**Kick-off: automated spring compression test cell**

We are to build an enclosed cell that load-tests coil springs without a person at the platens. The buyer is an integrator who fits each cell to one spring maker's site. Volume is 20 a year. This is a middle-priced product.

**Work**
- Springs are 45 to 50 mm across with a bore of at least 35 mm. They are up to 120 mm long and 1.5 kg, and lightly oiled.
- Test force is 10 kN at 500 mm/min. Read force within 1 % and length within 0.2 mm. A wrong spring must not damage the machine.
- Test 80 springs an hour at 60 mm compression.
- Hold at least 8 waiting springs, and let the operator reload while testing goes on.
- Mark the good springs, and keep rejects where nobody can take them unnoticed.
- Long specials are loaded by hand and need 1,000 mm between the platens.
- The integrator fits his own tools later. The tool face is ISO 9409-1-50-4-M6, rated for 6 kg.

**Site**
- Floor space is 3.6 x 2.2 m with everything shut, and height is 2.3 m. Mass is up to 2,500 kg.
- Supply is 230 V single phase, 3 kW, and air at 6 bar. Both must lock off.
- It stands in an indoor workshop with people passing the front all day. Safety distances follow ISO 13855. Anything that moves near people keeps to ISO/TS 15066.

**Service**
- The integrator's fitter must be able to change any failed handling drive on site, from a small stock of spares.

**Our shop**
We are machine builders with our own sheet-metal and machining work. There is no money for dies or moulds at this volume.

**Design reasoning**

**What the brief demands**

At 80 springs an hour there are 45 s for each. Compressing 60 mm with 100 mm of room for the hand means 160 mm down and 160 mm up. At 8.3 mm/s that takes 38 s. The load cases are 10 kN between the platens, 6 kg at the tool, and a person at the front.

**Design decisions**

1. **Two load frames and one arm between them.** One frame leaves under 7 s to change a spring. Two give each frame 90 s a spring, of which it stands open for about 50 s, and the arm has 45 s for each spring. The test axes lie 1,900 mm apart, 891 and 1,011 mm from the arm's axis.

2. **A six-axis arm.** A gantry would need a long mast and a hand that reaches sideways to get a spring under the crosshead. A four-axis arm needs 585 mm of vertical stroke, from the platen at 490 mm to the top of a 55 mm peg on the upper pads at 1,020 mm. A jointed arm with links of 685 and 555 mm covers this and suits the integrator's other tools.

3. **Two screws beside the spring.** A central ram with 1,000 mm of stroke would stand above an opening that already ends at 1,490 mm, so it breaks the 2.3 m limit. Two 25 x 5 ball screws at 345 mm each side pull the crosshead down. Their loaded length is in tension, so it can't buckle.
   - Torque for both screws is 10,000 N x 0.005 m / (2π x 0.9) = 8.8 N m.
   - Through 3:1 belts and a 5:1 gearbox the 400 W servo needs about 0.6 N m before gear losses, and gives 1.27 N m.
   - Both belts run on one motor pulley, so the screws keep step.

4. **A crosshead with a keel.** The S235 plate, 124 x 50.5 mm at its neck, would bow FL³/48EI = 0.25 mm over 690 mm. A welded keel of 69.85 x 22.2 mm brings that to 0.11 mm. The crosshead runs on four hardened 25.4 mm columns. Its bronze bushes are bonded in place on the columns, so the bores in the crosshead need not match the columns exactly.

5. **Measuring and overload.** Three 5 kN cells carry the lower platen at 3.3 kN each. A position sensor reads the crosshead, and the computer subtracts the frame's calibrated give of 0.3 mm at 10 kN. Two disc springs set to 11 kN let the upper platen's post slide up when a wrong spring goes in.

6. **Our own joints, in two sizes.** Many bought arms are repaired as a whole. Six joints in two sizes need only two spare units, though on J6 the tool flange has to move over in place of the spare's hub. Each has a hollow 100:1 strain wave reducer with a crossed roller bearing, a frameless motor, a brake, two encoders and a driver board.

| Axis | Needs | Reducer, average / peak | Motor x 100 x 0.75 |
|---|---|---|---|
| J1 | acceleration only | 281 / 433 N m | 322 N m |
| J2 | 112 + 9.81 x (16 kg x 0.34 m + 20.4 x 0.685) = 302 N m stretched out, link masses estimated | 281 / 433 | 322 |
| J3 | 9.81 x (14.4 kg x 0.45 m + 6 x 0.82) = 112 N m, link masses estimated | 281 / 433 | 322 |
| J4 | 6 x 9.81 x 0.265 = 16 N m, plus about 8 for wrist and gripper | 31 / 70 | 37 |
| J5 | 6 x 9.81 x 0.232 = 14 N m, plus the gripper | 31 / 70 | 37 |
| J6 | little, with the load on its axis | 31 / 70 | 37 |

   Brakes of 5 and 0.6 N m hold 500 and 60 N m at the output.

7. **Clamp rings between joints and links.** A V ring in two halves closes each port with two screws, so a joint comes out whole, once caps are off and the bus cores are out of their plugs. Four 5 mm dowels carry the torque: 433 / (4 x 0.0485) = 2.2 kN each, or 114 MPa in shear.

8. **A gripper with V fingers.** The V, 52 mm wide and 18 mm deep before its root is rounded, centres the spring. At 140 N its four flats press with 340 N in all. With oil (friction 0.1) they hold 34 N against a spring's 15 N. That leaves (34 - 15) / 1.5 = 12.7 m/s² for lifting, which the arm controller must not exceed.

9. **Two sliding stations with ten pegs.** One station takes four springs and the other six, so one can be reloaded while the other is worked. Each slides 200 mm on profile rails. A 25 mm cylinder at 1.5 bar pushes with 74 N and pulls with 62 N, under the 140 N that ISO/TS 15066 lets press on a hand. The blow of a loaded station at 200 mm/s has yet to be measured, and the cylinder's throttles set by it. A marking head hangs from a portal above. A 120 mm spring lifted off an upper peg passes under its stylus with 20 mm to spare.

10. **Guarding.** Slotted aluminium profile carries mesh of 80 mm pitch. An arm fits through that, so 3 mm polycarbonate panes close the back, the sides, the gate and the fields on either side of it: a 50 mm spring flung out with 10,000 x 0.06 / 2 = 300 J also fits through. Whether 3 mm stops it has to be tested. Over the cabinet, over the bin and round the console the need is still missed: panes there have to pass a monitor, its cables and the console itself. The openings over and under the table must stay open, and the gate ends 360 mm over the deck, so a steel sleeve, 203 mm across and 3 mm thick, hangs from each upper platen round the spring, to be tested likewise. It reaches 60 mm down, the length of a pressed spring, and passes outside the lower platen when a shorter one is pressed. That leaves 40 of the hand's 100 mm of room, enough to clear the 6 mm locator. Long specials outgrow it and are pressed only while the scanner in front sees nobody: once the gate has been open, and after every power-up, since the gate's lock lets go without power, the safety relay lets the frames run only then, until the reset button is held for 3 s to say that no special is left inside. Whoever steps in stops the crosshead, but the spring stays pressed, and a special flung out through the openings would fly further than the 2,050 mm that the scanner watches; that it can't jump out, while it is pressed or after a stop, is to be tested. A light curtain guards the opening over the table. A floor scanner watches 2,050 mm in front: 1,600 x 0.5 + 1,200 - 0.4 x 150 + 100 = 2,040 mm. While anyone is there, the arm is held to 250 mm/s and 140 N. A second scanner watches the floor inside. Gate and reject bin have magnetic locks.

11. **A steel deck as the base.** Plate of 19.05 mm on bearers of the same height ties frames, arm and fence together, and threads in it and in the pads under it hold them. Four M20 jacks level it.

12. **Cables and hoses.** They run under the deck between the ribs, beneath three hatches. One bus with power and data passes through the hollow joints, from board to board. Hoses to the stations hang in loops behind the table.

**How the pieces are made**

- Deck, beds, crossheads, table and pedestal: cut from plate, bar and tube, then welded. Beds and table tops are ground after welding, so they carry a grinding allowance.
- Covers, cabinet, console and bin: laser-cut sheet, mostly 1.5 to 1.9 mm, bent where needed and powder-coated.
- Platen sleeves: 3 mm sheet, rolled and welded to a collar, which four screws hold on the platen.
- Joint housings and arm links: A356 sand castings, turned at their ports. Five patterns are affordable where dies are not.
- Hubs, sleeves, shafts and clamp rings: turned aluminium.
- Joint caps: printed ASA, which needs no mould.
- Columns: ground shaft, a frame's four alike within 0.02 mm, since both ends seat.
- Bought: screws, reducers, motors, brakes, load cells, rails, cylinders, gripper, controls and safety devices.

**Assembly and service**

1. Weld the deck, turn it over, level it and shim it.
2. Build each frame aside. Inject resin round the bushes only when the top beam is tight and the crosshead is down at the feet.
3. Build each joint from the reducer backward. Plug the arm together from its foot.
4. Set frames, arm, cabinet and three posts. Slide the table in from the front, then set the other posts.
5. Drop rails and mesh down the post slots, hang each monitor once its rail is in, and screw on the panes.
6. Hang gate and console, roll in the bin, wire, prove the stops and calibrate.

For service, the mesh before the cabinet swings out, the frame skirts come off sideways, and the screws' lock nuts are reached from under the bed.

**Check against the brief**

- Spring size: met. The V takes 40 to 56 mm, and the 31 mm peg clears a 35 mm bore.
- 10 kN at 500 mm/min: met, with the motor at about half its torque and at 500 / 5 x 3 x 5 = 1,500 of its 3,000 rpm.
- Force within 1 %, length within 0.2 mm: to be tested. One sensor on one side can't see the crosshead tilt; if that spoils the 0.2 mm, the other column needs a sensor too.
- Overload: to be tested. From 11 kN the two disc springs give only 2 x 0.35 = 0.7 mm before they lie flat, so the drive must stop within 0.08 s.
- 80 an hour: to be tested, above all with people near and the arm slowed.
- Waiting springs: met, 10, reloaded by station.
- Marking: a head is fitted; its mark on oily round wire is to be tested.
- Locked rejects: missed in part. The bin is locked and its lock reports an opening, but a hand fits through the mesh above it and could take a spring from a full bin, and without power the lock lets go. A hand can also reach round from the opening over the table. Besides the pane for the mesh, two things have to be worked out: a screen on the table's side that leaves the arm its way to the bin, and a lock that a spring holds shut and power opens, with guides for the bin, which has 42 mm of play on the left and 23 mm on the right.
- Opening for specials: met, 1,178 mm at the top stop, and 1,118 mm under the sleeve.
- Tool face: met, four M6 threads on a 50 mm circle, a 31.5 mm recess and a 6 mm pin.
- 6 kg: met only with the upper arm at 45° or steeper. Stretched out, the shoulder would need about 302 N m against an average rating of 281, so with 6 kg the arm controller keeps to that limit: 190 x cos 45° + 112 = 246 N m, which leaves room for error in the estimated masses. The brief names no such limit, so the buyer has to be asked; if he refuses it, the shoulder needs a stronger reducer. The fitted fingers are for 1.5 kg.
- Floor space: met, 3,240 x 1,920 mm.
- Height: met, 2,043 mm over the lamps, plus a few millimetres of levelling.
- Mass: estimated at 2,000 to 2,200 kg; to be weighed.
- Supply: met. (1,248 W bus + 312 W controls + 800 W servos) / 0.85 = 2.8 kW. The 800 W are the servos' rating; pressing takes 2 x 0.6 N m x 157 rad/s = 190 W before losses. Switch and air valve take padlocks.
- ISO 13855: missed at the top of the fence, otherwise to be tested. The floor scanner's distance is enough if the arm has slowed within 0.5 s. The light curtain stands right at the edge of the arm's zone, so there a hand relies on the arm being slow already. Alone, the curtain would need 1,600 x 0.5 + 8 x (25 - 14) = 888 mm, but whoever reaches it has first crossed the scanner's 2,050 mm, of which 2,040 are needed. A person can reach over the fence into the arm's way: the cell is open above, the fence 1,778 mm high, and the arm's zone begins 100 mm inside it, where ISO 13857 asks for several hundred. The fence has to be raised, within the 2.3 m allowed, and the zone drawn in as far as the standard then still asks.
- ISO/TS 15066: to be tested on site.
- Drive exchange: two spare joint types, a gripper and a cylinder; the job itself is to be tested.
- Price: not costed, so a middle price isn't shown; bought parts and our own hours have to be added up for 20 a year.
- Spare safety inputs: one of 16, so the integrator has little room for devices of his own.

**Open points, not yet in the model below**

- These hold up its release: the panes over cabinet and bin and round the console, bin screen, bin lock, a higher fence, and the buyer's answer on the limit for 6 kg.

design.py (build123d, millimetres) builds the pieces and their assembly, and ends with product, the parts list, where each made piece names the folder of its shop programs. Its other words: bodies: what moves as one, the first standing still; joins: how the copies of a body hold; joints: a tree, each at 0 in the pose drawn; stops: copies that meet at the end of a range; couples: gears, screws, belts and cables; cables: drawn only; order: each copy with the way it comes from, and how far; show: about six seconds of the product at work; slings: cloth or cord fast to two bodies; carries: the load of its use; yearly: how many are made in a year; spec: the ratings, loads, sizes and flows of such a product; drives: what moves each axis; tools: tool points with their payload. Part 1 of 6:

FILE: design.py
"""Automated spring compression test cell: a six-axis arm serves two load frames from two sliding peg fixtures."""

from contextlib import contextmanager
from functools import cache
from math import asin, atan2, ceil, cos, degrees, hypot, pi, radians, sin, tan
from types import SimpleNamespace

from build123d import *


# ---- Threads and stock
PITCH = {3: 0.5, 4: 0.7, 5: 0.8, 6: 1, 8: 1.25, 10: 1.5, 12: 1.75}
TAP_DRILL = {3: 2.5, 4: 3.3, 5: 4.2, 6: 5, 8: 6.8, 10: 8.5, 12: 10.2}
CLEARANCE = {3: 3.4, 4: 4.5, 5: 5.5, 6: 6.6, 8: 9, 10: 11, 12: 13.5}
COUNTERBORE = {3: 6.2, 4: 8, 5: 10, 6: 11, 8: 14, 12: 20}
CAP_HEAD = {3: 5.5, 4: 7, 5: 8.5, 6: 10, 8: 13, 12: 18}
BUTTON_HEAD = {3: 5.7, 4: 7.6, 5: 9.5, 6: 10.5, 8: 14}
SUNK_HEAD = 2.24  # ISO 10642 head, in thread diameters
HEX_KEY = {3: 2.5, 4: 3, 5: 4, 6: 5, 8: 6, 12: 10}
TAPPING_D, TAPPING_L, TAPPING_PILOT, TAPPING_HOLE = 4.2, 9.5, 3.2, 4.8
GRINDING = 0.3  # comes off the plates of bed and table after welding
SLIP, PRESS, RACE_FIT, GLUE = 0.04, 0.03, 0.012, 0.06  # on the diameter: pilots, press fits, bearing seats N7, bonded seats
SHEET, BEND_R = 1.52, 1.6  # covers, cabinet and console
PANEL_HOLE = 22.3  # IEC 60947-5-1 buttons

# ---- Deck; x and y count from the fence's front left corner
DECK_LEFT, DECK_RIGHT, DECK_FRONT, DECK_BACK, DECK_T = -120, 3120, -300, 1620, 19.05
BEARER_W, BEARER_H = 50.8, 19.05
Z0 = BEARER_H + DECK_T  # top of the deck
RIB_L, RIB_X, RIB_Y = 700, (830, 1290, 1750, 2210), (150, 1050)
HATCH_D, DECK_GAP = 240, 1  # flush hatches over the cable way; the joint round them and round the posts' feet
POST_FOOT, POST_FOOT_SCREW, FOOT_PAD, FOOT_PAD_HOLE = 98, 32, (84, 130), 25  # each post stands on a flush plate, screwed down from above
JACK_M, JACK_PITCH, JACK_X, JACK_Y = 20, 2.5, (500, 2500), (90, 1400)  # levelling screws, whose threads take DIN 580 eye bolts for lifting
DUCT_Y, DUCT_Z, DUCT_D = 600, (5.6, 13), 50  # cable way between the ribs: lengthwise on the pan

# ---- Fence of 40 x 40 profile, slot 8
FENCE_L, FENCE_D, FENCE_H = 3000, 1500, 1740
PROFILE, PROFILE_R, CORE_D, CORNER_VOID = 40, 4, 6.8, 4.5
SLOT_W, SLOT_LIP, SLOT_WIDE, SLOT_SIDE, SLOT_DEEP, SLOT_FLOOR = 8.2, 4.3, 20, 6.5, 12.2, 8
HALF = PROFILE / 2
FRONT_POSTS = (HALF, 635, 1140, 1940, 2290, 2880, FENCE_L - HALF)
BACK_POSTS = (HALF, FENCE_L / 2, 2250, FENCE_L - HALF)
SIDE_POSTS = (HALF, FENCE_D / 2, FENCE_D - HALF)
RAIL_Z = tuple(Z0 + z for z in (HALF, 880, 1285, FENCE_H - HALF))
KEY_HOLE, CONNECTOR_L, CONNECTOR_SCREW = 7, 25, 15
MESH_PITCH, MESH_WIRE, MESH_EDGE = 80, 4, 30
MESH_FLAT = (16, 2)  # edge flats, which lie behind the lips of the posts' slots
PANE_T, PANE_GAP, PANE_HOLE, PANE_INSET, PANE_SPAN, FLANGE_HEAD = 3, 1, 8, 100, 650, (13.6, 1.2)  # clear panes on the back, the sides, the gate and beside it keep hands from arm and platens
LATCH_PANE_GAP = 12  # leaves room for a call box beside the pane
BIN_MESH_H = 295
SERVICE_T, SERVICE_LAP, SERVICE_PIN_X, SERVICE_HINGE_Z, SERVICE_CATCH_Z = 4.76, 10, 34, (140, 760), 450
HINGE_PLATE, HINGE_PLATE_HOLES, BULLET_D, BULLET_L, BULLET_PIN, BULLET_LIFT, DOOR_GAP = (27, 70), 44, 12, 60, 7, 22, 1.5
GATE_GAP, GATE_H = 5, 1380
GATE_LEFT, GATE_RIGHT = FRONT_POSTS[4] + PROFILE + GATE_GAP, FRONT_POSTS[5] - PROFILE - GATE_GAP  # middles of the stiles
GATE_RAIL_Z = (RAIL_Z[3] + PROFILE - GATE_H, RAIL_Z[2], RAIL_Z[3])
HINGE_X, HINGE_Z, HINGE_T, HINGE_H, HINGE_HOLES = GATE_RIGHT + HALF + GATE_GAP / 2, (560, 1600), 6, 60, 36
LOCK_Z, LOCK_HOLES, GATE_HANDLE_HOLES = 1100, 40, 120
MAIN_SWITCH, MAIN_SWITCH_Z, AIR_UNIT, AIR_UNIT_Z, SUPPLY_HOLES, SUPPLY_DUCT = (80, 130, 70), 1270, (100, 44, 50), 1110, 100, (1590, 1535)  # outside the middle back post
CALL_BOX, CALL_BOX_Z, CALL_BOX_HOLES = (60, 150, 32), 1280, 120
CURTAIN, CURTAIN_Z, CURTAIN_HOLES = (570, 30, 13), 1010, 540  # guards the opening over the table
SCANNER, SCANNER_HEAD, SCANNER_BEAM, SCANNER_DUCT = (80, 45, 80), (56, 70, 35), 150, (FRONT_POSTS[4] - 10, 115)  # on both faces of the gate's lock post; the beam's height over the floor
SCANNER_Z = SCANNER_BEAM - SCANNER[1] / 2
MONITOR, VESA = (495, 335, 42), 100
HANGER_T, HANGER_GAP, HANGER_W, HANGER_TONGUE, HANGER_OFFSET, HANGER_HOLES = 4.76, 1, 130, 100, 85, 60
FRONT_MONITOR_X, BACK_MONITOR_X = 780, (965, 2200)

# ---- Load frame, about its test axis on the deck; +x is its outer side
FRAME_X, FRAME_Y = (550, 2450), 935
BASE_IN, BASE_OUT, BASE_HALF, BED_TOP, BED_T, SKIRT_LOW = -168, 208, 408, 312, 50.5, 47
BASE_MID, BED_LOW = (BASE_IN + BASE_OUT) / 2, BED_TOP - BED_T
SOLE, SOLE_Y, SOLE_BOLTS, PLINTH_T = (360, 76.2, 38.1), 362, (-75, 115), 6.35
FRAME_LEG, FRAME_LEG_WALL, FRAME_LEG_R, FRAME_LEG_X = 50.8, 3, 5, 148
SKIRT_SCREWS_SIDE, SKIRT_SCREWS_END, SKIRT_RETURN = (-300, 0, 300), (-130, 130), 20
COLUMN_W, COLUMN_D, COLUMN_Y, COLUMN_LIP, COLUMN_BORDER, COVER_SCREW_Y = 155, 100, 345, 13.5, 24, 315
FRAME_H, CAP_T, BEAM_T, FOOT_T = 1917, 12.7, 38.1, 38.1
BEAM_TOP = FRAME_H - CAP_T
BEAM_LOW, FOOT_TOP = BEAM_TOP - BEAM_T, BED_TOP + FOOT_T
NECK_W, HEAD_FROM, BEAM_W, BEAM_END = 124, 300, 151.8, 385
CROSSHEAD_TOP, CROSSHEAD_T, CROSSHEAD_W, CROSSHEAD_END = 1610, 50.5, 148, 372
CROSSHEAD_LOW = CROSSHEAD_TOP - CROSSHEAD_T
KEEL = (69.85, 590, 22.225)  # under the crosshead, which then bows 0.11 at the test force and tilts its nuts by under 0.5 mrad
KEEL_LOW = CROSSHEAD_LOW - KEEL[2]
TRAVEL_UP, TEST_FORCE = 150, 10000
GUIDE_D, GUIDE_X, GUIDE_SEAT, GUIDE_SEAT_D = 25.4, 53, 8, 25.45
BUSH_D, BUSH_BORE, BUSH_BOND, BUSH_RIM, BUSH_RIM_T = 32, 25.46, 0.2, 38, 5  # bonded in place on the columns, which so line them up
BOND_FEED, BOND_GROOVE, GUIDE_EDGE = 3, (31, 4), 0.5  # the resin goes in by a hole in the crosshead and a groove round the bush; chamfer on a column
FOOT_DOWELS, FOOT_SLOT = ((-32, -30), (32, 26)), 9  # the first places a foot, the second clocks it in a slot of that length
STOP_D, STOP_WALL, STOP_Z = 38.1, 5.5, CROSSHEAD_TOP + BUSH_RIM_T + TRAVEL_UP
BALL_D, BALL_LEAD, JOURNAL, DRIVE_END, DRIVE_END_Z, LOCK_THREAD_L = 25, 5, 20, 17, 188, 10
LOCK_NUT_Z, LOCK_SPACER_D = BED_LOW - 2, 26  # the lock nut lies under the bed, where a hook spanner reaches it
NUT_D, NUT_L, NUT_RIM, NUT_RIM_T, NUT_FLATS, NUT_PCD, NUT_ANGLES = 40, 51, 62, 10, 48, 51, (0, 45, 135, 180, 225, 315)  # DIN 69051 flange
THRUST_D, THRUST_H, THRUST_LIP, BED_BORE = 47, 28, 36, 42  # pair of 7204
TOP_BEARING_D, TOP_BEARING_H, TOP_BEARING_Z = 42, 12, BEAM_LOW + 4  # 6004
CAP_SCREWS, COVER_SCREWS_Y, LAMP_WAY_D, LAMP_WAY_Z = 28, 200, 8, 27
PLATEN_D, UPPER_PLATEN_T, LOWER_PLATEN_T, SPIGOT_D, SPIGOT_L, PIN_D, PIN_Z, PIN_BALL = 190, 20, 25, 20, 20, 8, 11, 0.7
POST_D, POST_H, STEM_D, STEM_THREAD, STEM_PITCH, STEM_OVER, STEM_RELIEF = 60, 30, 25, 24, 3, 26, (20, 6)
DISC_D, DISC_BORE, DISC_T, DISC_H = 50, 25.4, 3, 3.35  # DIN 2093 A50, set to 11 kN; 4.1 high when free
CELL_D, CELL_H, CELL_R, CELL_ANGLES = 32, 115, 64, (0, 120, 240)
LOCATOR_H, LOCATOR_ROOM = 6, (33, 7)  # centres the spring, and enters the upper platen
SLEEVE_D, SLEEVE_T, SLEEVE_DROP, SLEEVE_BORE, SLEEVE_PCD = 203, 3.04, 60, 140, 166  # hides a spring pressed to 60, and passes outside the lower platen
TRAVEL_DOWN = round(KEEL_LOW - 2 * DISC_H - POST_H - UPPER_PLATEN_T - LOWER_PLATEN_T - CELL_H - BED_TOP, 3)  # until the platens meet
BELT_PITCH, BELT_TEETH, BELT_W, BELT_STEP, PULLEY_TEETH, PULLEY_H = 5, 188, 16, 18, (20, 60), 28  # T5; both belts run on one motor pulley
KEY_L, LONG_KEY_L, GEAR_SHAFT_L = 25, 36, 35
GEAR_X, GEAR_RATIO, GEAR_SHAFT, GEAR_PILOT, GEAR_PCD, GEAR_W, GEAR_H, GEAR_DROP, GEAR_NECK = 130, 5, 14, 40, 52, 62, 105, 72, 60
SERVO_W, SERVO_L, SERVO_PILOT, SERVO_PCD = 60, 150, 50, 70
MOTOR_PLATE_Z, MOTOR_PLATE_T, SPACER_D, SPACER_WALL, SPACER_X, SPACER_Y, BELT_SLOT = 178, 9.53, 19.05, 5, (70, 185), 40, 16
SPACER_L = BED_LOW - MOTOR_PLATE_Z - MOTOR_PLATE_T
STRIP_W, STRIP_T, STRIP_SCREW_X, STRIP_SCREW_Z = 50.8, 6.35, 15, 14
STRIP_PIN, STRIP_PIN_HOLE, STRIP_GAP = (3, 16), 3.5, 2  # the strip's top slides on a dowel in the column's cap, and ends that far under it
STRIP_PIN_Y = BEAM_END + STRIP_T / 2 - COLUMN_Y
SCALE_X, SCALE_Z, SCALE_L, SCALE_T, SCALE_SLOT, SWITCH_X, SWITCH_HOLES = -12, 1150, 1320, 8, 4, 13, 20
SWITCH_Z = (CROSSHEAD_LOW - TRAVEL_DOWN + 5, CROSSHEAD_TOP + TRAVEL_UP - 5)
FOLDS, FOLD_DEEP = 98, 18  # each bellows opens to 1400
CELL_BOARD, CELL_BOARD_HOLES, CELL_BOARD_AT, SOCKET_PITCH = (90, 60), (80, 50), (-105, 110), (15, 44)
BED_STOP_AT, BED_STOP_HOLES, CELL_WAY, COLUMN_WAY, FRAME_DUCT = (-120, -215), 48, (-110, 0), (48, 389), (-60, -120)

# ---- Table, stations and portal
TABLE_X, TABLE_Y, TABLE_W, TABLE_D, TABLE_T = 1518, 45, 684, 514, 12.4
TABLE_TOP = Z0 + 640
TUBE, TUBE_WALL, TUBE_R, STRETCHER_Z = 38.1, 2.5, 4, 365
SHOE, SHOE_T, SHOE_HOLE = 76, 6.35, 28
LEG_X, LEG_Y, APRON_Z = (TABLE_W - TUBE) / 2, (TABLE_D - TUBE) / 2, TABLE_TOP - TABLE_T - TUBE / 2
TRACK_L, TRACK_Y, TRACK_W, TRACK_H, TRACK_PITCH, TRACK_HOLES = 470, 55, 23, 22, 60, 8  # profile rail 25
CARRIAGE_W, CARRIAGE_L, CARRIAGE_TOP, CARRIAGE_HOLES, CARRIAGE_Y = 48, 84, 40, 35, (65, 212)
NARROW = SimpleNamespace(name="Narrow", side="left", x=1328, w=235, track=76, pegs=2)
WIDE = SimpleNamespace(name="Wide", side="right", x=1668, w=355, track=138, pegs=3)
TRAY_FRONT, TRAY_D, TRAY_T, STATION_STROKE = 18, 254, 25.4, 200
SHELF_D, SHELF_T, CHEEK_T, CHEEK_H, CHEEK_INSET, CHEEK_HOLES = 114.3, 19.05, 12.7, 238, 3, 84
PAD, PAD_T, PAD_PITCH, LOWER_PAD_Y = 101.6, 19.05, 125, 212
PEG_D, PEG_H, PEG_SEAT, PEG_SEAT_L, PEG_FLOOR = 31, 55, 16, 12, 15
AIR_Z, AIR_BORE, AIR_L, NOSE_Y, NOSE_D, NOSE_L, NOSE_BLOCK, NOSE_HOLES = 20, 25, 264, 70, 22, 22, (54, 19.05, 38.1), 38  # ISO 6432, bore 25
AIR_PORTS, HOME_SWITCH, HOSE_Y, AIR_EYE = (8.5, AIR_L - 8.5), 46, 455, (16, 12, 8)  # the rear eye's width, radius and hole
ROD_D, ROD_OUT, ROD_THREAD_L, ROD_NUT_T, PISTON_L, PISTON_FROM = 10, 28, 22, 5, 20, 44  # ISO 6432: drawn in, the rod ends WF 28 + AM 22 from the nose's shoulder
ANCHOR_W, ANCHOR_T, ANCHOR_FOOT, ANCHOR_HUB, ANCHOR_H, ANCHOR_HOLES = 88, 20, 12, 48, 36, 72
ROD_END_Y = NOSE_Y + NOSE_L - STATION_STROKE - ROD_OUT - ROD_THREAD_L
FLOAT_D, FLOAT_L, FLOAT_SOCKET = 24, 34, 16  # floating joint between rod and anchor
ANCHOR_Y = ROD_END_Y + FLOAT_SOCKET - FLOAT_L - ROD_NUT_T - ANCHOR_T / 2
PORTAL_Y, PORTAL_LOW, PORTAL_TOP = 160, 590, 1425
MARKER, MARKER_AT, MARKER_HOLES = (200, 110, 140), (1550, 180), 140
TABLE_DUCT = (1215, 345)
VALVES, VALVES_AT = (110, 70, 55), (1458, 170)  # under the table top

# ---- Console
CONSOLE_X, CONSOLE_W, CONSOLE_D, CONSOLE_STEP, CONSOLE_FLANGE = 1630, 460, 240, 118, 22
CONSOLE_LIP, CONSOLE_FACE, CONSOLE_SLOPE, CONSOLE_BOLTS, CONSOLE_SCREWS = 52, 312, 49, 340, 410
CONSOLE_LOW = RAIL_Z[2] + HALF
CONSOLE_H = CONSOLE_LIP + CONSOLE_FACE * sin(radians(CONSOLE_SLOPE))
TOUCH, TOUCH_AT, TOUCH_SCREEN, TOUCH_WINDOW, TOUCH_HOLES = (295, 195), (-38, 175), (225, 140), (262, 162), (279, 179)
CONSOLE_BUTTONS, RESET_BUTTON = [(-160 + 75 * k, 42) for k in range(5)] + [(162, 125)], (162, 190)
CONSOLE_STOP, CONSOLE_WAY, STOP_PLATE = (162, 255), (180, 130), (56, 1)

# ---- Cabinet, about the middle of its front on the deck
CABINET_X, CABINET_Y, CABINET_W, CABINET_D, CABINET_H, CABINET_RETURN = 333, 128, 510, 387, 935, 28
CABINET_FLOOR_T, CABINET_BOLTS, CABINET_DUCT, CABINET_DUCT_D = 4.76, (466, 200), 300, 100
ROOF_H, ROOF_OVER, DOOR_T = 45, 7, 2.66
DOOR_W, DOOR_LOW, DOOR_HIGH, DOOR_HINGE_Z, DOOR_BUFFER, DOOR_BUFFER_Z = 470, 48, 850, (150, 750), (16, 10), 828  # it swings out between the fence's rails
DOOR_PIN = (-(DOOR_W + DOOR_GAP) / 2, -DOOR_T - BULLET_D / 2)
HANDLE_X, HANDLE_Z, HANDLE_L = 198, 440, 88
LATCH_D, LATCH_L, LATCH_SQUARE, CAM_L, CAM_T = 22, 14, 8, 46, 3
FASCIA, FASCIA_Z, FASCIA_T, FASCIA_HOLES, FASCIA_WINDOW = (250, 190), 680, 3.04, (234, 174), (216, 156)
DISPLAY, DISPLAY_AT, DISPLAY_HOLES, FASCIA_STOP = (112, 38), (-38, 42), 126, (72, 42)
KEY_D, KEY_PITCH, KEYPAD_AT, KEYPAD_HOLES = 14, (40, 32), (0, -36), 196
BACKPLATE_W, BACKPLATE_H, BACKPLATE_Z, BACKPLATE_T, BACKPLATE_LEG, BACKPLATE_FLANGE, BACKPLATE_HOLES = 440, 720, 450, 1.9, 24, 28, (360, 752)
DIN_Z, DIN_L, DIN_HOLES = (290, 175), 410, 390  # DIN rail 35 x 7.5
EARTH_AT, SHELL_EARTH, DOOR_EARTH, DECK_EARTH = (200, 215), (80, 500), (-180, 480), (150, 60)  # M6 on back plate, shell, door and deck
GLAND_M, GLAND_X, LOOM_Y = 20, -168, 130  # for the mains; cables rise in front of the control gear
FAN, FAN_HOLES, FAN_AT, VENT_Z, VENT_SLOT, VENT_PITCH = 120, 105, (105, 200), 780, (90, 6), 12
LUG = 12
# Control gear on the back plate: width, height, depth, grams and places
CONTROL_GEAR = {
    "Arm controller": ("six-axis arm controller, 24 V, EtherNet, 48 V drive bus with safe cut-off, safe speed, force, zone and standstill monitor on five two-channel inputs, and brake release supply", (400, 220, 170), 6500, [(0, -228)]),
    "Servo drive": ("AC servo drive 230 V 400 W with safe torque off and brake output", (50, 170, 150), 1100, [(-190, 15), (-130, 15)]),
    "Drive supply": ("enclosed power supply 48 V 1500 W, 32 A", (84, 200, 180), 2600, [(-52, 15)]),
    "Control supply": ("enclosed power supply 24 V 480 W, 20 A", (70, 130, 125), 1300, [(36, 15)]),
    "Brake chopper": ("brake chopper with resistor, switches at 53 V, 200 W, 1500 W for 2 s", (50, 190, 110), 1100, [(106, 15)]),
    "Test computer": ("fanless industrial computer 24 V 35 W, EtherNet, three display outputs", (70, 190, 150), 1900, [(178, 15)]),
}
RAIL_GEAR = {
    "Main breaker": ("circuit breaker 230 V 16 A, two poles, clips on DIN rail", (36, 85, 70), 220, [(-168, DIN_Z[0])]),
    "Contactor": ("contactor 24 V DC coil, 25 A, with mirror contact, clips on DIN rail", (45, 80, 85), 480, [(-122, DIN_Z[0]), (-72, DIN_Z[0])]),
    "Safety relay": ("modular safety relay 24 V, sixteen two-channel inputs, sixteen safe outputs with delay, monitored manual reset, clips on DIN rail", (112, 100, 115), 700, [(10, DIN_Z[0])]),
    "PLC": ("PLC 24 V, 24 inputs, 16 outputs, RS-485 and EtherNet, clips on DIN rail", (125, 100, 75), 450, [(132, DIN_Z[0])]),
    "Terminal block": ("terminal block group with earth terminals and sixteen 24 V fuses of 1 to 4 A, clips on DIN rail", (360, 55, 45), 850, [(0, DIN_Z[1])]),
}

# ---- Reject bin, about the middle of its front on the deck
BIN_X, BIN_Y, BIN_W, BIN_D, BIN_TOP, BIN_T, BIN_EAR, BIN_NOTCH = 897, 53, 400, 320, 552, 1.9, 18, 170
CASTOR_H, CASTOR_D, CASTOR_W, CASTOR_TRAIL, CASTOR_X, CASTOR_Y, CASTOR_STEM = 104, 70, 36, 32, 152, (42, 278), 10
GRIP_D, GRIP_WALL, GRIP_W, GRIP_OUT, GRIP_R, GRIP_Z = 22.225, 2, 340, 76, 40, 482
GUARD, GUARD_Z = 404, 340
BIN_STOP, BIN_ARMATURE = (38.1, 25.4, 495), (60, 70, 6.35)
BIN_LOCK, BIN_LOCK_Z, BIN_LOCK_HOLES = (30, 44, 20), 475, 28  # as high as the handle, so a pull can't tip the bin off it
BIN_STOP_Y = BIN_Y + BIN_D + BIN_ARMATURE[2] + BIN_LOCK[2] + BIN_STOP[1] / 2
BIN_DUCT = (BIN_X + 70, BIN_STOP_Y)

# ---- Arm
ARM_X, ARM_Y, SHOULDER_Z, UPPER_ARM, FOREARM, ELBOW = 1440, 980, 425, 685, 555, 82
SWING, LEAN, DROOP, TOOL_SWING = 25, 18, 5, 118
RATIO = 100
ARM_SPEEDS = {"base": 150, "shoulder": 150, "elbow": 180, "wrist 1": 230, "wrist 2": 230, "wrist 3": 230}  # degrees a second
ARM_RANGES = {"elbow": [-160 - (90 + DROOP - LEAN), 160 - (90 + DROOP - LEAN)]}  # the others turn 360 each way
# rated and peak: the reducer's largest average and repeated peak torque, in N m; the motor gives more than either at 75% efficiency.
# A joint's z runs toward its output from the seat of the reducer's flange
LARGE = SimpleNamespace(
    name="Large", d=156, wall=5, mouth=24, rear=-140, cap=22, blend=8, port_d=120, port_x=94, port_z=-70, room=94,
    bore=82, socket=88, socket_l=5.5, dowel=(5, 12), root=106, lip=114, lip_t=3, clamp_d=136, clamp_w=16, clamp_m=5, clamp_grip=10, clamp_screw=20,
    gear=32, rated=281, peak=433, flange=147, flange_t=11, pcd=132, m=5, flange_screw=30, body=115, depth=32.5, out=25, out_d=97, out_pcd=72, hub_screw=20,
    hollow=36, quill=44, in_z=-39.5, in_d=54, in_pcd=45, in_m=4, in_screw=35,
    sleeve_t=6, sleeve_d=121, ring=12, stator=115, stator_bore=87, stack=25, stack_z=-43, winding=6.5, rim=2.8, slots=24, rotor_bore=72, cup=77,
    bearing=(30, 42, 7), bearing_z=-77.5, back=-89, brake_d=84, brake_h=18, brake_pcd=76, brake_screw=25, shaft_bore=24, tube=20, tube_bore=16.64, tube_bearing=(20, 32, 7),
    post_r=50, post_l=25, board_d=128, ring_d=44, lead_r=48, plug_r=39, plug_h=22, bus_socket=(36, 15), brake_socket=(-46, 22), lead_hole=9, cable=7, bus_z=-100, skirt=136, collar=35, seal_h=6)
SMALL = SimpleNamespace(
    name="Small", d=92, wall=4.5, mouth=19, rear=-90, cap=23, blend=5, port_d=76, port_x=58, port_z=-44, room=54,
    bore=47, socket=51, socket_l=4.5, dowel=(3, 8), root=63, lip=69, lip_t=2.2, clamp_d=84, clamp_w=12, clamp_m=3, clamp_grip=7, clamp_screw=14,
    gear=17, rated=31, peak=70, flange=84, flange_t=7, pcd=74, m=3, flange_screw=20, body=64, depth=28.5, out=20, out_d=54, out_pcd=40, hub_screw=12,
    hollow=19, quill=24, in_z=-35.5, in_d=32, in_pcd=25.5, in_m=3, in_screw=20,
    sleeve_t=4, sleeve_d=67, ring=8, stator=60, stator_bore=43, stack=10, stack_z=-39.5, winding=4.5, rim=1.8, slots=18, rotor_bore=33, cup=37,
    bearing=(17, 26, 5), bearing_z=-56, back=-64, brake_d=44, brake_h=12, brake_pcd=36, brake_screw=16, shaft_bore=13, tube=12, tube_bore=9.7, tube_bearing=(12, 18, 4),
    post_r=29, post_l=20, board_d=78, ring_d=28, lead_r=25, plug_r=22, plug_h=15, bus_socket=(23.5, 12), brake_socket=(-29, 11), lead_hole=5, cable=5, bus_z=-44, skirt=76, collar=26, seal_h=5)
FLANGE_ANGLES, OUTPUT_ANGLES, INPUT_ANGLES = range(15, 360, 30), range(0, 360, 30), range(0, 360, 60)
POST_ANGLES, BRAKE_ANGLES, LEAD_ANGLE = (60, 180, 300), (0, 120, 240), 225
OUTLET_AT, HEAT_BLOCK, HEAT_FOOT, HEAT_TONGUE, HEAT_SCREWS = (50, -17), (25.4, 27, 59), 16, 3.5, 12  # large board: the wrists' fused outlet; width, inner and outer radius of its heat block
GAP_PAD, GAP_PAD_R = (22, 7, 3), (30.5, 47.5)  # over each row of transistors
SOCKET_PEGS = (3, 3.2, 10.9, 8)  # Molex Mega-Fit: diameter, offset from the contacts, half spacing with six and with four contacts
TUBE_PLAY, TUBE_LIP, BEARING_BOND = 0.02, 1, 0.03  # on the diameter of bonded rings
PORT_PLAY, PORT_DOWELS = 0.1, range(0, 360, 90)  # on a spigot, which its dowels then fix
# A clamp ring in two halves wedges the lips of each port together. Its flanks are greased, its screws 12.9 at 6 and 1.5 N m:
# it draws 30 kN (small: 13), and the faces would begin to open at 680 N m (small: 170)
CLAMP_FLANK, CLAMP_ROOM, CLAMP_SLIT = 15, 0.5, 3.2  # degrees; round the ring; between its halves
RING_TURN = -75  # the encoder ring's set screw faces the low side of the board
PORT_SINK, AIR_GAP, BOARD_T, BOARD_NOTCH = 0.3, 0.6, 1.6, (8, 14)
MAGNET_H, RING_H, READER, READER_GAP, CAP_WALL, CAP_LIP, CAP_SEAM = 3, 5, (7, 10, 2), 0.8, 2.4, 4, 0.2
CAP_DISC, CAP_STEP = 0.76, 0.6  # the disc in a cap's crown: its share of the diameter, and how far it stands proud
UPPER_WAIST, FORE_WAIST, LINK_WALL = 104, (104, 80), 4
FOOT_D, FOOT_H, FOOT_RIM, FOOT_PCD, FOOT_ANGLES, ELBOW_R, ELBOW_WALL = 164, 85, 12, 144, range(45, 360, 90), 63, 5
BASE_SOCKET_Z, BASE_PLUG_L, ARM_DUCT = 38, 70, (ARM_X, ARM_Y + 215)
ARM_FOOT_Z = SHOULDER_Z + LARGE.port_z - LARGE.collar - FOOT_H
PEDESTAL_SOLE, PEDESTAL_TOP, PEDESTAL_T, PEDESTAL_TUBE, PEDESTAL_WALL, PEDESTAL_BOLTS = 320, 220, 19.05, 177.8, 6.35, 270
TOOL_D, TOOL_Z, TOOL_PCD, TOOL_ANGLES, TOOL_RECESS, TOOL_RECESS_L = 63, 38, 50, range(45, 360, 90), 31.5, 6  # ISO 9409-1-50-4-M6
ADAPTER_D, ADAPTER_T, GRIPPER_PCD, GRIPPER_ANGLES, GRIPPER, GRIPPER_RIM = 88, 14, 74, (60, 120, 240, 300), (120, 40, 66), 8
JAW, JAW_X, JAW_STROKE, RACK_L, FINGER_SCREW, FINGER_DOWEL = (40, 28, 14), 26, 30, 83, (38, 6.5), 27
FINGER_W, FINGER_L, FINGER_FOOT, FINGER_X, FINGER_WALL, FINGER_R = 57, 86, 10, (5, 17, 46), 8, 7.5  # spans two turns of a spring of pitch 26
GRIP_POINT, V_HALF, V_DEEP = 150, 26, 18  # centres springs of 40 to 56 across that stand up to 7.5 off their peg

UP, DOWN, LEFT, RIGHT, FRONT, BACK = (0, 0, 1), (0, 0, -1), (-1, 0, 0), (1, 0, 0), (0, -1, 0), (0, 1, 0)
ON = (Align.CENTER, Align.CENTER, Align.MIN)
UNDER = (Align.CENTER, Align.CENTER, Align.MAX)
SIDES = (-1, 1)


# ======== Sketches and features that many pieces share

def outline(corners, plane=Plane.XY):
    """A face through corners (x, y) or (x, y, size): a positive size rounds the corner, a negative one chamfers it."""
    turns = []
    for before, corner, after in zip(corners[-1:] + corners[:-1], corners, corners[1:] + corners[:1]):
        at, size = Vector(*corner[:2]), corner[2] if len(corner) > 2 else 0
        u, v = (Vector(*before[:2]) - at).normalized(), (Vector(*after[:2]) - at).normalized()
        half = radians(u.get_angle(v)) / 2
        back = size / tan(half) if size > 0 else -size
        crown = at + (u + v).normalized() * (size / sin(half) - size) if size > 0 else None
        turns.append((at + u * back, crown, at + v * back))
    edges = []
    for (start, crown, end), (onward, _, _) in zip(turns, turns[1:] + turns[:1]):
        if crown is not None:
            edges.append(Edge.make_three_point_arc(start, crown, end))
        elif (end - start).length > 1e-6:
            edges.append(Edge.make_line(start, end))
        if (onward - end).length > 1e-6:
            edges.append(Edge.make_line(end, onward))
    face = Face(Wire(edges))
    return plane * (face if face.normal_at().Z > 0 else -face)


def half_section(*corners):
    """Corners (diameter, z) of a turned shape, as a face to revolve about z."""
    return outline([(c[0] / 2, *c[1:]) for c in corners], Plane.XZ)


def ring(outer, inner, low, high):
    return half_section((inner, low), (outer, low), (outer, high), (inner, high))


def folded(corners, thickness, plane, radius=BEND_R):
    """Section of a bent sheet: one face runs through the corners, the metal lies to their left."""
    points = [Vector(*c) for c in corners]
    ways = [(b - a).normalized() for a, b in zip(points, points[1:])]
    near, far = [], []
    for point, a, b in zip(points, ways[:1] + ways, ways + ways[-1:]):
        turn = a.cross(b).Z
        inner = point + Vector(-a.Y - b.Y, a.X + b.X) * (thickness / (1 + a.dot(b)))
        sizes = (0, 0) if abs(turn) < 1e-6 else (radius + thickness, radius) if turn > 0 else (radius, radius + thickness)
        near.append((point.X, point.Y, sizes[0]))
        far.append((inner.X, inner.Y, sizes[1]))
    return outline(near + far[::-1], plane)


def facing(point, way, across=None):
    """The place at a point whose z runs along way."""
    return Plane(point, x_dir=across, z_dir=way).location


def polar(radius, angles, z=0):
    return [(radius * cos(radians(a)), radius * sin(radians(a)), z) for a in angles]


def corners(width, depth, z=0, x=0, y=0):
    return [(x + i * width / 2, y + k * depth / 2, z) for i in SIDES for k in SIDES]


HOLES = []  # the hole table of the piece in hand


def as_place(place):
    return place if isinstance(place, Location) else Pos(place)


def hole(kind, places, section, **sizes):
    """Cuts a turned shape out of the piece in hand at each place, down that place's z."""
    with Locations(*places):
        add(Solid.revolve(half_section((0, 0), *section), 360, Axis.Z), mode=Mode.SUBTRACT)
    HOLES.extend(SimpleNamespace(kind=kind, place=as_place(place), **sizes) for place in places)


def through(places, d, depth):
    hole("plain", places, [(d, 0), (d, -depth), (0, -depth)], d=d, depth=depth)


def threaded(places, m, depth, pitch=None):
    hole("threaded", places, [(m, 0), (m, -depth), (0, -depth)], d=m, depth=depth, pitch=pitch or PITCH[m])


def tapped(places, m, depth):
    """Blind threads; the tap drill goes three pitches further."""
    core, floor = TAP_DRILL[m], depth + 3 * PITCH[m]
    hole("tapped", places, [(m, 0), (m, -depth), (core, -depth), (core, -floor), (0, -floor - 0.3 * core)], d=m, depth=depth, floor=floor, pitch=PITCH[m])


def reamed(places, d, depth, blind=False):
    core = round(d - 0.2, 1)
    end = [(core, -depth), (core, -depth - 0.5), (0, -depth - 0.5 - 0.3 * core)] if blind else [(0, -depth)]
    hole("reamed", places, [(d, 0), (d, -depth), *end], d=d, depth=depth, blind=blind)


def seat(places, d, depth, blind=False):
    """A bored seat with its lead-in."""
    hole("seat", places, [(d + 1, 0), (d, -0.5), (d, -depth), (0, -depth)], d=d, depth=depth, blind=blind)


def counterbored(places, m, sink, depth):
    hole("counterbored", places, [(COUNTERBORE[m], 0), (COUNTERBORE[m], -sink), (CLEARANCE[m], -sink), (CLEARANCE[m], -depth), (0, -depth)], d=CLEARANCE[m], depth=depth, mouth=COUNTERBORE[m], sink=sink)


def countersunk(places, m, depth, sink=0):
    mouth = SUNK_HEAD * m + 2 * sink
    hole("countersunk", places, [(mouth, 0), (CLEARANCE[m], (CLEARANCE[m] - mouth) / 2), (CLEARANCE[m], -depth), (0, -depth)], d=CLEARANCE[m], depth=depth, mouth=mouth)


def slotted(place, width, length, depth):
    """A slot along the place's x."""
    with BuildSketch(Plane(place)) as slot:
        SlotOverall(length, width)
    extrude(slot.sketch, -depth, mode=Mode.SUBTRACT)
    HOLES.append(SimpleNamespace(kind="slot", place=place, d=width, length=length, depth=depth))


def block(size, at=(0, 0, 0), align=ON, mode=Mode.ADD):
    with Locations(at):
        Box(*size, align=align, mode=mode)


def slab(width, depth, radius, z=0, plane=Plane.XY):
    """A rectangle with round (or, if negative, chamfered) corners."""
    return outline([(i * width / 2, k * depth / 2, radius) for i, k in ((-1, -1), (1, -1), (1, 1), (-1, 1))], plane.offset(z))


def square_tube(size, wall, radius):
    return Face(slab(size, size, radius).outer_wire(), [slab(size - 2 * wall, size - 2 * wall, radius - wall).outer_wire()])


# ======== Standard fasteners

def key_socket(top, size, depth):
    with BuildSketch(Plane.XY.offset(top)) as hexagon:
        RegularPolygon(size / 2, 6, major_radius=False)
    extrude(hexagon.sketch, -depth, mode=Mode.SUBTRACT)


def make_cap_screw(m, length):
    with BuildPart() as screw:
        revolve(half_section((0, -length), (m, -length, -0.1 * m), (m, 0), (CAP_HEAD[m], 0), (CAP_HEAD[m], m), (0, m)), Axis.Z)
        key_socket(m, HEX_KEY[m], 0.55 * m)
    return screw.part


def make_button_screw(m, length):
    head = BUTTON_HEAD[m]
    with BuildPart() as screw:
        revolve(half_section((0, -length), (m, -length, -0.1 * m), (m, 0), (head, 0), (head, 0.1 * m), (0.85 * head, 0.3 * m), (0.8 * m, 0.55 * m), (0, 0.55 * m)), Axis.Z)
        key_socket(0.55 * m, 0.62 * m, 0.35 * m)
    return screw.part


def make_flange_screw(m, length):
    """ISO 7380-2."""
    with BuildPart() as screw:
        add(make_button_screw(m, length))
        revolve(ring(FLANGE_HEAD[0], m, 0, FLANGE_HEAD[1]), Axis.Z)
    return screw.part


def make_countersunk_screw(m, length):
    with BuildPart() as screw:
        revolve(half_section((0, -length), (m, -length, -0.1 * m), (m, (1 - SUNK_HEAD) * m / 2), (SUNK_HEAD * m, 0), (0, 0)), Axis.Z)
        key_socket(0, 0.62 * m, 0.42 * m)
    return screw.part


def make_set_screw(m, length):
    with BuildPart() as screw:
        revolve(half_section((0, -length), (m, -length, -0.1 * m), (m, 0), (0, 0)), Axis.Z)
        key_socket(0, m / 2, m / 2)
    return screw.part


def make_tapping_screw():
    with BuildPart() as screw:
        revolve(half_section((0, -TAPPING_L), (0.8, -TAPPING_L), (TAPPING_D, 3.4 - TAPPING_L), (TAPPING_D, 0), (8, 0), (8, 3.4, -1.4), (0, 3.4)), Axis.Z)
        for size in ((4.4, 0.9, 2), (0.9, 4.4, 2)):
            block(size, (0, 0, 3.4), UNDER, Mode.SUBTRACT)
    return screw.part


def make_nut(m, flats, height):
    with BuildPart() as nut:
        with BuildSketch():
            RegularPolygon(flats / 2, 6, major_radius=False)
            Circle(m / 2, mode=Mode.SUBTRACT)
        extrude(amount=height)
    return nut.part


def make_lock_nut(m, flats, height, overall):
    with BuildPart() as nut:
        add(make_nut(m, flats, height))
        revolve(half_section((m, height), (flats - 1, height), (flats - 1, overall, -1.1), (m, overall)), Axis.Z)
    return nut.part


def make_dowel(diameter, length):
    with BuildPart() as pin:
        revolve(half_section((0, 0), (diameter, 0, -0.6), (diameter, length, -0.6), (0, length)), Axis.Z)
    return pin.part


def make_standoff(length):
    with BuildPart() as post:
        with BuildSketch():
            RegularPolygon(2.75, 6, major_radius=False)
        extrude(amount=length)
        Cylinder(1.5, 5, align=UNDER)
        through([(0, 0, length)], 3, 7)
    return post.part


def make_clinch_stud():
    with BuildPart() as stud:
        revolve(half_section((0, 0), (6, 0), (6, 16, -0.6), (0, 16)), Axis.Z)
    return stud.part


def make_clinch_nut():
    with BuildPart() as nut:
        revolve(half_section((6, -0.9), (8.7, -0.9), (8.7, 0), (11, 0), (11, 4), (6, 4)), Axis.Z)
    return nut.part


def make_bearing_ring(bore, outside, width, inner):
    split = bore + 0.32 * (outside - bore)
    with BuildPart() as race:
        if inner:
            revolve(ring(split, bore, 0, width), Axis.Z)
        else:  # with balls and shields
            shield = outside - 0.3 * (outside - bore)
            revolve(half_section((split + 0.1, 0.3), (shield, 0.3), (shield, 0), (outside, 0), (outside, width), (shield, width), (shield, width - 0.3), (split + 0.1, width - 0.3)), Axis.Z)
    return race.part


# ======== Deck

def post_places():
    return [(x, HALF) for x in FRONT_POSTS] + [(x, FENCE_D - HALF) for x in BACK_POSTS] + [(x, SIDE_POSTS[1]) for x in (HALF, FENCE_L - HALF)]


def frame_places():
    return [Pos(FRAME_X[0], FRAME_Y, Z0) * Rot(0, 0, 180), Pos(FRAME_X[1], FRAME_Y, Z0)]


def shoe_bolts(places):
    return [(x + k * SHOE_HOLE, y + k * SHOE_HOLE) for x, y, _ in places for k in SIDES]


def table_feet():
    return corners(2 * LEG_X, 2 * LEG_Y, Z0, TABLE_X, TABLE_Y)


def jacks(z):
    return [(x, y, z) for x in JACK_X for y in JACK_Y]


def post_foot_screws(z):
    return [(k * POST_FOOT_SCREW, k * POST_FOOT_SCREW, z) for k in SIDES]


def deck_ducts():
    """Cable holes: x, y, diameter."""
    frames = [(place * Pos(*FRAME_DUCT)).position for place in frame_places()]
    monitors = [(x - 80, FENCE_D - PROFILE - 25, 25) for x in BACK_MONITOR_X]
    small = [(CABINET_X + GLAND_X, CABINET_Y + LOOM_Y), SUPPLY_DUCT, ARM_DUCT]
    return [(CABINET_X, CABINET_Y + CABINET_DUCT, CABINET_DUCT_D), *[(*at, 32) for at in small], (*TABLE_DUCT, DUCT_D), (*BIN_DUCT, 25), (*SCANNER_DUCT, 25), *[(p.X, p.Y, DUCT_D) for p in frames], *monitors]


def make_deck():
    soles = [(place * Pos(x, k * SOLE_Y)).position for place in frame_places() for x in SOLE_BOLTS for k in SIDES]
    with BuildPart() as deck:
        extrude(outline([(DECK_LEFT, DECK_FRONT), (DECK_RIGHT, DECK_FRONT), (DECK_RIGHT, DECK_BACK), (DECK_LEFT, DECK_BACK)]), DECK_T)
        with BuildSketch():
            with Locations(*post_places()):
                Rectangle(POST_FOOT + 2 * DECK_GAP, POST_FOOT + 2 * DECK_GAP)
            with Locations(((RIB_X[0] + RIB_X[-1]) / 2, DUCT_Y)):
                Rectangle(RIB_X[-1] - RIB_X[0], HATCH_D)
        extrude(amount=DECK_T, mode=Mode.SUBTRACT)
        for x, y, diameter in deck_ducts():
            through([(x, y, DECK_T)], diameter, DECK_T)
        threaded(jacks(DECK_T), JACK_M, DECK_T, JACK_PITCH)
        threaded([(p.X, p.Y, DECK_T) for p in soles] + corners(PEDESTAL_BOLTS, PEDESTAL_BOLTS, DECK_T, ARM_X, ARM_Y), 12, DECK_T)
        threaded(corners(*CABINET_BOLTS, DECK_T, CABINET_X, CABINET_Y + CABINET_D / 2), 8, DECK_T)
        threaded([(x, y, DECK_T) for x, y in [*shoe_bolts([*table_feet(), (BIN_X, BIN_STOP_Y, Z0)]), (CABINET_X + DECK_EARTH[0], CABINET_Y + DECK_EARTH[1])]], 6, DECK_T)
    return deck.part


def make_deck_pan():
    """Closes the room between the bearers, in which the cables lie."""
    with BuildPart() as pan:
        with BuildSketch():
            with Locations(((DECK_LEFT + DECK_RIGHT) / 2, (DECK_FRONT + DECK_BACK) / 2)):
                Rectangle(DECK_RIGHT - DECK_LEFT - 2 * BEARER_W, DECK_BACK - DECK_FRONT - 2 * BEARER_W)
            with Locations(*[(x, y) for x in RIB_X for y in RIB_Y]):
                Rectangle(BEARER_W + 2 * DECK_GAP, RIB_L + 2 * DECK_GAP, mode=Mode.SUBTRACT)
            with Locations(*post_places()):
                Rectangle(FOOT_PAD[0] + 2 * DECK_GAP, FOOT_PAD[1] + 2 * DECK_GAP, mode=Mode.SUBTRACT)
        extrude(amount=SHEET)
        through(jacks(SHEET), JACK_M + 4, SHEET)
    return pan.part


def make_deck_hatch():
    """Rests on the ends of four ribs; a screw in its thread lifts it."""
    with BuildPart() as hatch:
        extrude(slab(RIB_X[1] - RIB_X[0] - 2 * DECK_GAP, HATCH_D - 2 * DECK_GAP, 3), DECK_T)
        threaded([(0, 0, DECK_T)], 8, DECK_T)
    return hatch.part


def make_foot_pad():
    """Bridges a window of the deck from below, and stands on the floor."""
    with BuildPart() as pad:
        extrude(slab(*FOOT_PAD, 3), BEARER_H)
        through([(0, 0, BEARER_H)], FOOT_PAD_HOLE, BEARER_H)
        threaded(post_foot_screws(BEARER_H), 8, BEARER_H)
    return pad.part


def make_post_foot():
    with BuildPart() as foot:
        extrude(slab(POST_FOOT, POST_FOOT, 3), DECK_T)
        through([(0, 0, DECK_T)], CLEARANCE[12], DECK_T)
        countersunk(post_foot_screws(DECK_T), 8, DECK_T)
    return foot.part


def make_duct_bush(diameter):
    """Lines a cable hole from below; its flange lies on z = 0."""
    with BuildPart() as bush:
        revolve(half_section((diameter - 4, -DECK_T, 1), (diameter, -DECK_T, -0.5), (diameter, 0), (diameter + 9, 0), (diameter + 9, 2), (diameter - 4, 2, 3)), Axis.Z)
    return bush.part


def bearer(length):
    with BuildPart() as bar:
        Box(length, BEARER_W, BEARER_H, align=ON)
    return bar.part


def make_long_bearer():
    return bearer(DECK_RIGHT - DECK_LEFT)


def make_end_bearer():
    return bearer(DECK_BACK - DECK_FRONT - 2 * BEARER_W)


def make_deck_rib():
    return bearer(RIB_L)


# ======== Fence

def profile_corners(cells=1):
    """Outline and voids of the slotted profile, 40 wide and 40 or 80 high."""
    slot = [(-SLOT_W / 2, 0), (-SLOT_W / 2, SLOT_LIP), (-SLOT_WIDE / 2, SLOT_LIP), (-SLOT_WIDE / 2, SLOT_SIDE), (-SLOT_FLOOR / 2, SLOT_DEEP)]
    slot += [(-x, y) for x, y in slot[::-1]]
    middles = [PROFILE * (k - (cells - 1) / 2) for k in range(cells)]
    high, void = cells * HALF, HALF - 2.8 - CORNER_VOID / 2
    side = [(x, y - high) for x, y in slot] + [(HALF, -high, PROFILE_R)] + [(HALF - y, m + x) for m in middles for x, y in slot] + [(HALF, high, PROFILE_R)]
    voids = [[(i * void + a * CORNER_VOID / 2, k * (void + high - HALF) + b * CORNER_VOID / 2) for a, b in ((-1, -1), (1, -1), (1, 1), (-1, 1))] for i in SIDES for k in SIDES]
    if cells == 2:
        voids.append([(-17, -6), (-12, -6), (-5, -12), (5, -12), (12, -6), (17, -6), (17, 6), (12, 6), (5, 12), (-5, 12), (-12, 6), (-17, 6)])
    return side + [(-c[0], -c[1], *c[2:]) for c in side], voids, middles


@cache
def profile(cells=1):
    rim, voids, middles = profile_corners(cells)
    return Face(outline(rim).outer_wire(), [outline(v).outer_wire() for v in voids] + [Wire.make_circle(CORE_D / 2, Plane((0, m, 0))) for m in middles])


def upright(length, levels, ways, footed=True):
    """The key reaches the rails' screws through a hole at each level."""
    with BuildPart() as post:
        extrude(profile(), length)
        through([facing(Vector(way) * HALF + (0, 0, z), way) for z in levels for way in ways], KEY_HOLE, PROFILE)
        if footed:
            tapped([facing((0, 0, 0), DOWN)], 12, 21)
    return post.part


def make_post():
    return upright(FENCE_H, [z - Z0 for z in RAIL_Z], [RIGHT])


def make_corner_post():
    return upright(FENCE_H, [z - Z0 for z in RAIL_Z], [RIGHT, BACK])


def make_gate_stile():
    return upright(GATE_H, [z - GATE_RAIL_Z[0] + HALF for z in GATE_RAIL_Z], [RIGHT], False)


def rail(span, bolts=()):
    """A rail between two uprights whose middles are span apart; it lies along x."""
    length = span - PROFILE
    with BuildPart() as bar:
        extrude(Plane.YZ.offset(-length / 2) * profile(), length)
        threaded([facing((k * length / 2, 0, 0), (k, 0, 0)) for k in SIDES], 8, 20)
        if bolts:
            through([(x, 0, HALF) for x in bolts], CLEARANCE[6], PROFILE)
    return bar.part


def make_cabinet_rail():
    return rail(FRONT_POSTS[1] - FRONT_POSTS[0])


def make_bin_rail():
    return rail(FRONT_POSTS[2] - FRONT_POSTS[1])


def make_lintel_rail():
    return rail(FRONT_POSTS[3] - FRONT_POSTS[2])


def make_console_rail():
    middle = CONSOLE_X - (FRONT_POSTS[2] + FRONT_POSTS[3]) / 2
    return rail(FRONT_POSTS[3] - FRONT_POSTS[2], [middle + k * CONSOLE_BOLTS / 2 for k in SIDES])


def make_latch_rail():
    return rail(FRONT_POSTS[4] - FRONT_POSTS[3])


def make_stub_rail():
    return rail(FRONT_POSTS[6] - FRONT_POSTS[5])


def make_side_rail():
    return rail(SIDE_POSTS[1] - SIDE_POSTS[0])


def make_long_rail():
    return rail(BACK_POSTS[1] - BACK_POSTS[0])


def make_back_rail():
    return rail(BACK_POSTS[2] - BACK_POSTS[1])


def make_gate_rail():
    return rail(GATE_RIGHT - GATE_LEFT)


def slot_nut_section():
    """Its shoulders bear under the lips of a slot, on z = 0."""
    half = [(3.9, 1.2), (3.9, 0), (6.75, 0), (6.75, -4), (4.35, -6.4)]
    return outline(half + [(-y, z) for y, z in half[::-1]], Plane.YZ)


def make_slot_nut():
    with BuildPart() as nut:
        extrude(slot_nut_section(), 10, both=True)
        Hole(3)
    return nut.part


def connector_screws(depth):
    return [Pos(CONNECTOR_SCREW, 0, -depth), facing((-depth, 0, CONNECTOR_SCREW), RIGHT)]


def make_corner_connector():
    """Lies hidden in the slots of a rail (below z = 0) and a post (behind x = 0)."""
    with BuildPart() as angle:
        extrude(Pos(0.5, 0, -SLOT_LIP) * slot_nut_section(), CONNECTOR_L, dir=RIGHT)
        extrude(facing((-SLOT_LIP, 0, -SLOT_LIP - 6.4), RIGHT, UP) * slot_nut_section(), CONNECTOR_L + SLOT_LIP + 6.4, dir=UP)
        block((SLOT_LIP + 1, 7.8, 7.6), (-SLOT_LIP / 2, 0, -SLOT_LIP - 6.4))
        threaded(connector_screws(SLOT_LIP - 1.2), 6, 7.6)
    return angle.part

def wire_rows(size):
    """Places of the wires across an opening, about its middle."""
    count = int((size - 2 * MESH_EDGE) // MESH_PITCH) + 1
    return [MESH_PITCH * (k - (count - 1) / 2) for k in range(count)]


def mesh(uprights, crosswires, width, low, high, flats=None):
    """Upright wires from low to high, and behind them cross wires as long as the width; flats: from and to which height the edge flats run.
    Wires are drawn square"""
    with BuildPart() as panel:
        with Locations(*[(x, -MESH_WIRE / 2, low) for x in uprights]):
            Box(MESH_WIRE, MESH_WIRE, high - low, align=ON)
        with Locations(*[(0, MESH_WIRE / 2, z) for z in crosswires]):
            Box(width, MESH_WIRE, MESH_WIRE)
        if flats:
            with Locations(*[(k * (width - MESH_FLAT[1]) / 2, 0, flats[0]) for k in SIDES]):
                Box(*MESH_FLAT[::-1], flats[1] - flats[0], align=ON)
    return panel.part


def mesh_width(opening):
    """Over the edge flats."""
    return opening + 2 * (SLOT_LIP + 0.1 + MESH_FLAT[1])


def make_mesh(width, height):
    """For an opening of that size: the edge flats slide down the uprights' slots and hold the cross wires; the upright wires stand in the rails' slots."""
    reach, flat = height / 2 + SLOT_DEEP, height / 2 - MESH_EDGE + MESH_WIRE / 2
    return mesh(wire_rows(width), wire_rows(height), mesh_width(width), -reach, reach - 0.1, (-flat, flat))


def make_bin_mesh():
    """Hangs over the bin, and ends below in a cross wire on z = 0."""
    width = FRONT_POSTS[2] - FRONT_POSTS[1] - PROFILE
    return mesh(wire_rows(width), range(MESH_WIRE // 2, BIN_MESH_H - MESH_EDGE, MESH_PITCH), mesh_width(width), 0, BIN_MESH_H + SLOT_DEEP - 0.1, (0, BIN_MESH_H - MESH_EDGE))


def pane_screws(span):
    """Along a rail, about its middle; a narrow pane has one."""
    reach = max(span - PROFILE - 2 * PANE_INSET, 0)
    gaps = ceil(reach / PANE_SPAN)
    return [reach * (k / gaps - 0.5) for k in range(gaps + 1)] if gaps else [0]


def pane_holes(span, levels=tuple(z - Z0 for z in RAIL_Z)):
    return [(x, z, PANE_T) for z in levels for x in pane_screws(span)]


def pane(span, gap=PANE_GAP, height=FENCE_H, **levels):
    """Lies on the rails between two uprights, whose feet are on y = 0; its wide holes let it grow when warm."""
    with BuildPart() as sheet:
        extrude(Pos(0, height / 2) * slab(span - PROFILE - 2 * gap, height - 2 * PANE_GAP, 3), PANE_T)
        through(pane_holes(span, **levels), PANE_HOLE, PANE_T)
    return sheet.part


def make_long_pane():
    return pane(BACK_POSTS[1] - BACK_POSTS[0])


def make_back_pane():
    return pane(BACK_POSTS[2] - BACK_POSTS[1])


def make_side_pane():
    return pane(SIDE_POSTS[1] - SIDE_POSTS[0])


def make_latch_pane():
    return pane(FRONT_POSTS[4] - FRONT_POSTS[3], LATCH_PANE_GAP)


def make_stub_pane():
    return pane(FRONT_POSTS[6] - FRONT_POSTS[5])


def gate_levels():
    """Heights of the gate's rails over its lower edge."""
    return [z - GATE_RAIL_Z[0] + HALF for z in GATE_RAIL_Z]


def make_gate_pane():
    return pane(GATE_RIGHT - GATE_LEFT, height=GATE_H, levels=gate_levels())


def service_opening():
    return FRONT_POSTS[1] - FRONT_POSTS[0] - PROFILE, RAIL_Z[1] - RAIL_Z[0] - PROFILE


def make_service_mesh():
    """It has an edge wire all round, and 2 of room in its opening."""
    width, height = (size - 4 for size in service_opening())
    uprights, crosswires = (wire_rows(size + 4) + [k * (size - MESH_WIRE) / 2 for k in SIDES] for size in (width, height))
    return mesh(uprights, crosswires, width, -height / 2, height / 2)


def make_guard_mesh():
    """On the bin's front; no wire stands out beyond the outermost ones."""
    rows = wire_rows(GUARD + 2 * MESH_EDGE)
    return mesh(rows, rows, GUARD, -GUARD / 2, GUARD / 2)


def make_service_frame():
    """Lies on the faces of posts and rails, about the middle of their opening."""
    width, height = service_opening()
    left, right, high = SERVICE_PIN_X + DOOR_GAP / 2 - PROFILE - width / 2, width / 2 + SERVICE_LAP, height / 2 + SERVICE_LAP
    with BuildPart() as rim:
        extrude(outline([(left, -high, 3), (right, -high, 3), (right, high, 3), (left, high, 3)], Plane.XZ), SERVICE_T)
        extrude(slab(width - 2 * SERVICE_LAP, height - 2 * SERVICE_LAP, 3, 0, Plane.XZ), SERVICE_T, mode=Mode.SUBTRACT)
    return rim.part


def hinge_plate_screws(z):
    return [Pos(0, k * HINGE_PLATE_HOLES / 2, z) * Rot(0, 0, 90) for k in SIDES]


def make_hinge_plate():
    """About the post's slot; its right edge lies under the hinge."""
    with BuildPart() as plate:
        extrude(Pos(SERVICE_PIN_X - DOOR_GAP / 2 - HINGE_PLATE[0] / 2 - HALF, 0) * slab(*HINGE_PLATE, 2), SERVICE_T)
        countersunk(hinge_plate_screws(SERVICE_T), 6, SERVICE_T)
    return plate.part


def make_bullet_hinge_lower_half():
    """With its pin and brass ring."""
    with BuildPart() as half:
        revolve(half_section((0, -BULLET_L / 2), (BULLET_D, -BULLET_L / 2, 4.3), (BULLET_D, 0.5), (BULLET_PIN, 0.5), (BULLET_PIN, BULLET_LIFT, -1), (0, BULLET_LIFT)), Axis.Z)
    return half.part


def make_bullet_hinge_upper_half():
    with BuildPart() as half:
        revolve(half_section((0, BULLET_LIFT + 1), (BULLET_PIN + 0.1, BULLET_LIFT + 1), (BULLET_PIN + 0.1, 0.5), (BULLET_D, 0.5), (BULLET_D, BULLET_L / 2, 4.3), (0, BULLET_L / 2)), Axis.Z)
    return half.part


def make_panel_catch():
    """Its tongue lies over the service frame, toward -x; it turns once its screw is slackened."""
    with BuildPart() as catch:
        Cylinder(SERVICE_LAP - 1, SERVICE_T, align=ON)
        with BuildSketch(Plane.XY.offset(SERVICE_T)), Locations((-SERVICE_LAP, 0)):
            SlotCenterToCenter(2 * SERVICE_LAP, 2 * SERVICE_LAP - 2)
        extrude(amount=4)
        Hole(CLEARANCE[6] / 2)
    return catch.part


def gate_handle_screws(z):
    return [Pos(0, k * GATE_HANDLE_HOLES / 2, z) * Rot(0, 0, 90) for k in SIDES]


def make_gate_handle():
    half = GATE_HANDLE_HOLES / 2
    with BuildPart() as handle:
        extrude(outline([(-half - 11, 0), (-half + 11, 0), (-half + 11, 35, 8), (half - 11, 35, 8), (half - 11, 0), (half + 11, 0), (half + 11, 48, 4), (-half - 11, 48, 4)], Plane.YZ), 11, both=True)
        counterbored(gate_handle_screws(48), 6, 42, 48)
    return handle.part


def supply_screws(z):
    return [Pos(0, k * SUPPLY_HOLES / 2, z) * Rot(0, 0, 90) for k in SIDES]


def post_bracket():
    """Narrower than a post, so that its unit clears the panes."""
    return slab(PROFILE - 8, SUPPLY_HOLES + 16, 3)


def make_main_switch():
    with BuildPart() as box:
        extrude(post_bracket(), 6)
        extrude(slab(*MAIN_SWITCH[:2], 6, 6), MAIN_SWITCH[2] - 6)
        counterbored(supply_screws(MAIN_SWITCH[2]), 6, MAIN_SWITCH[2] - 6, MAIN_SWITCH[2])
    return box.part
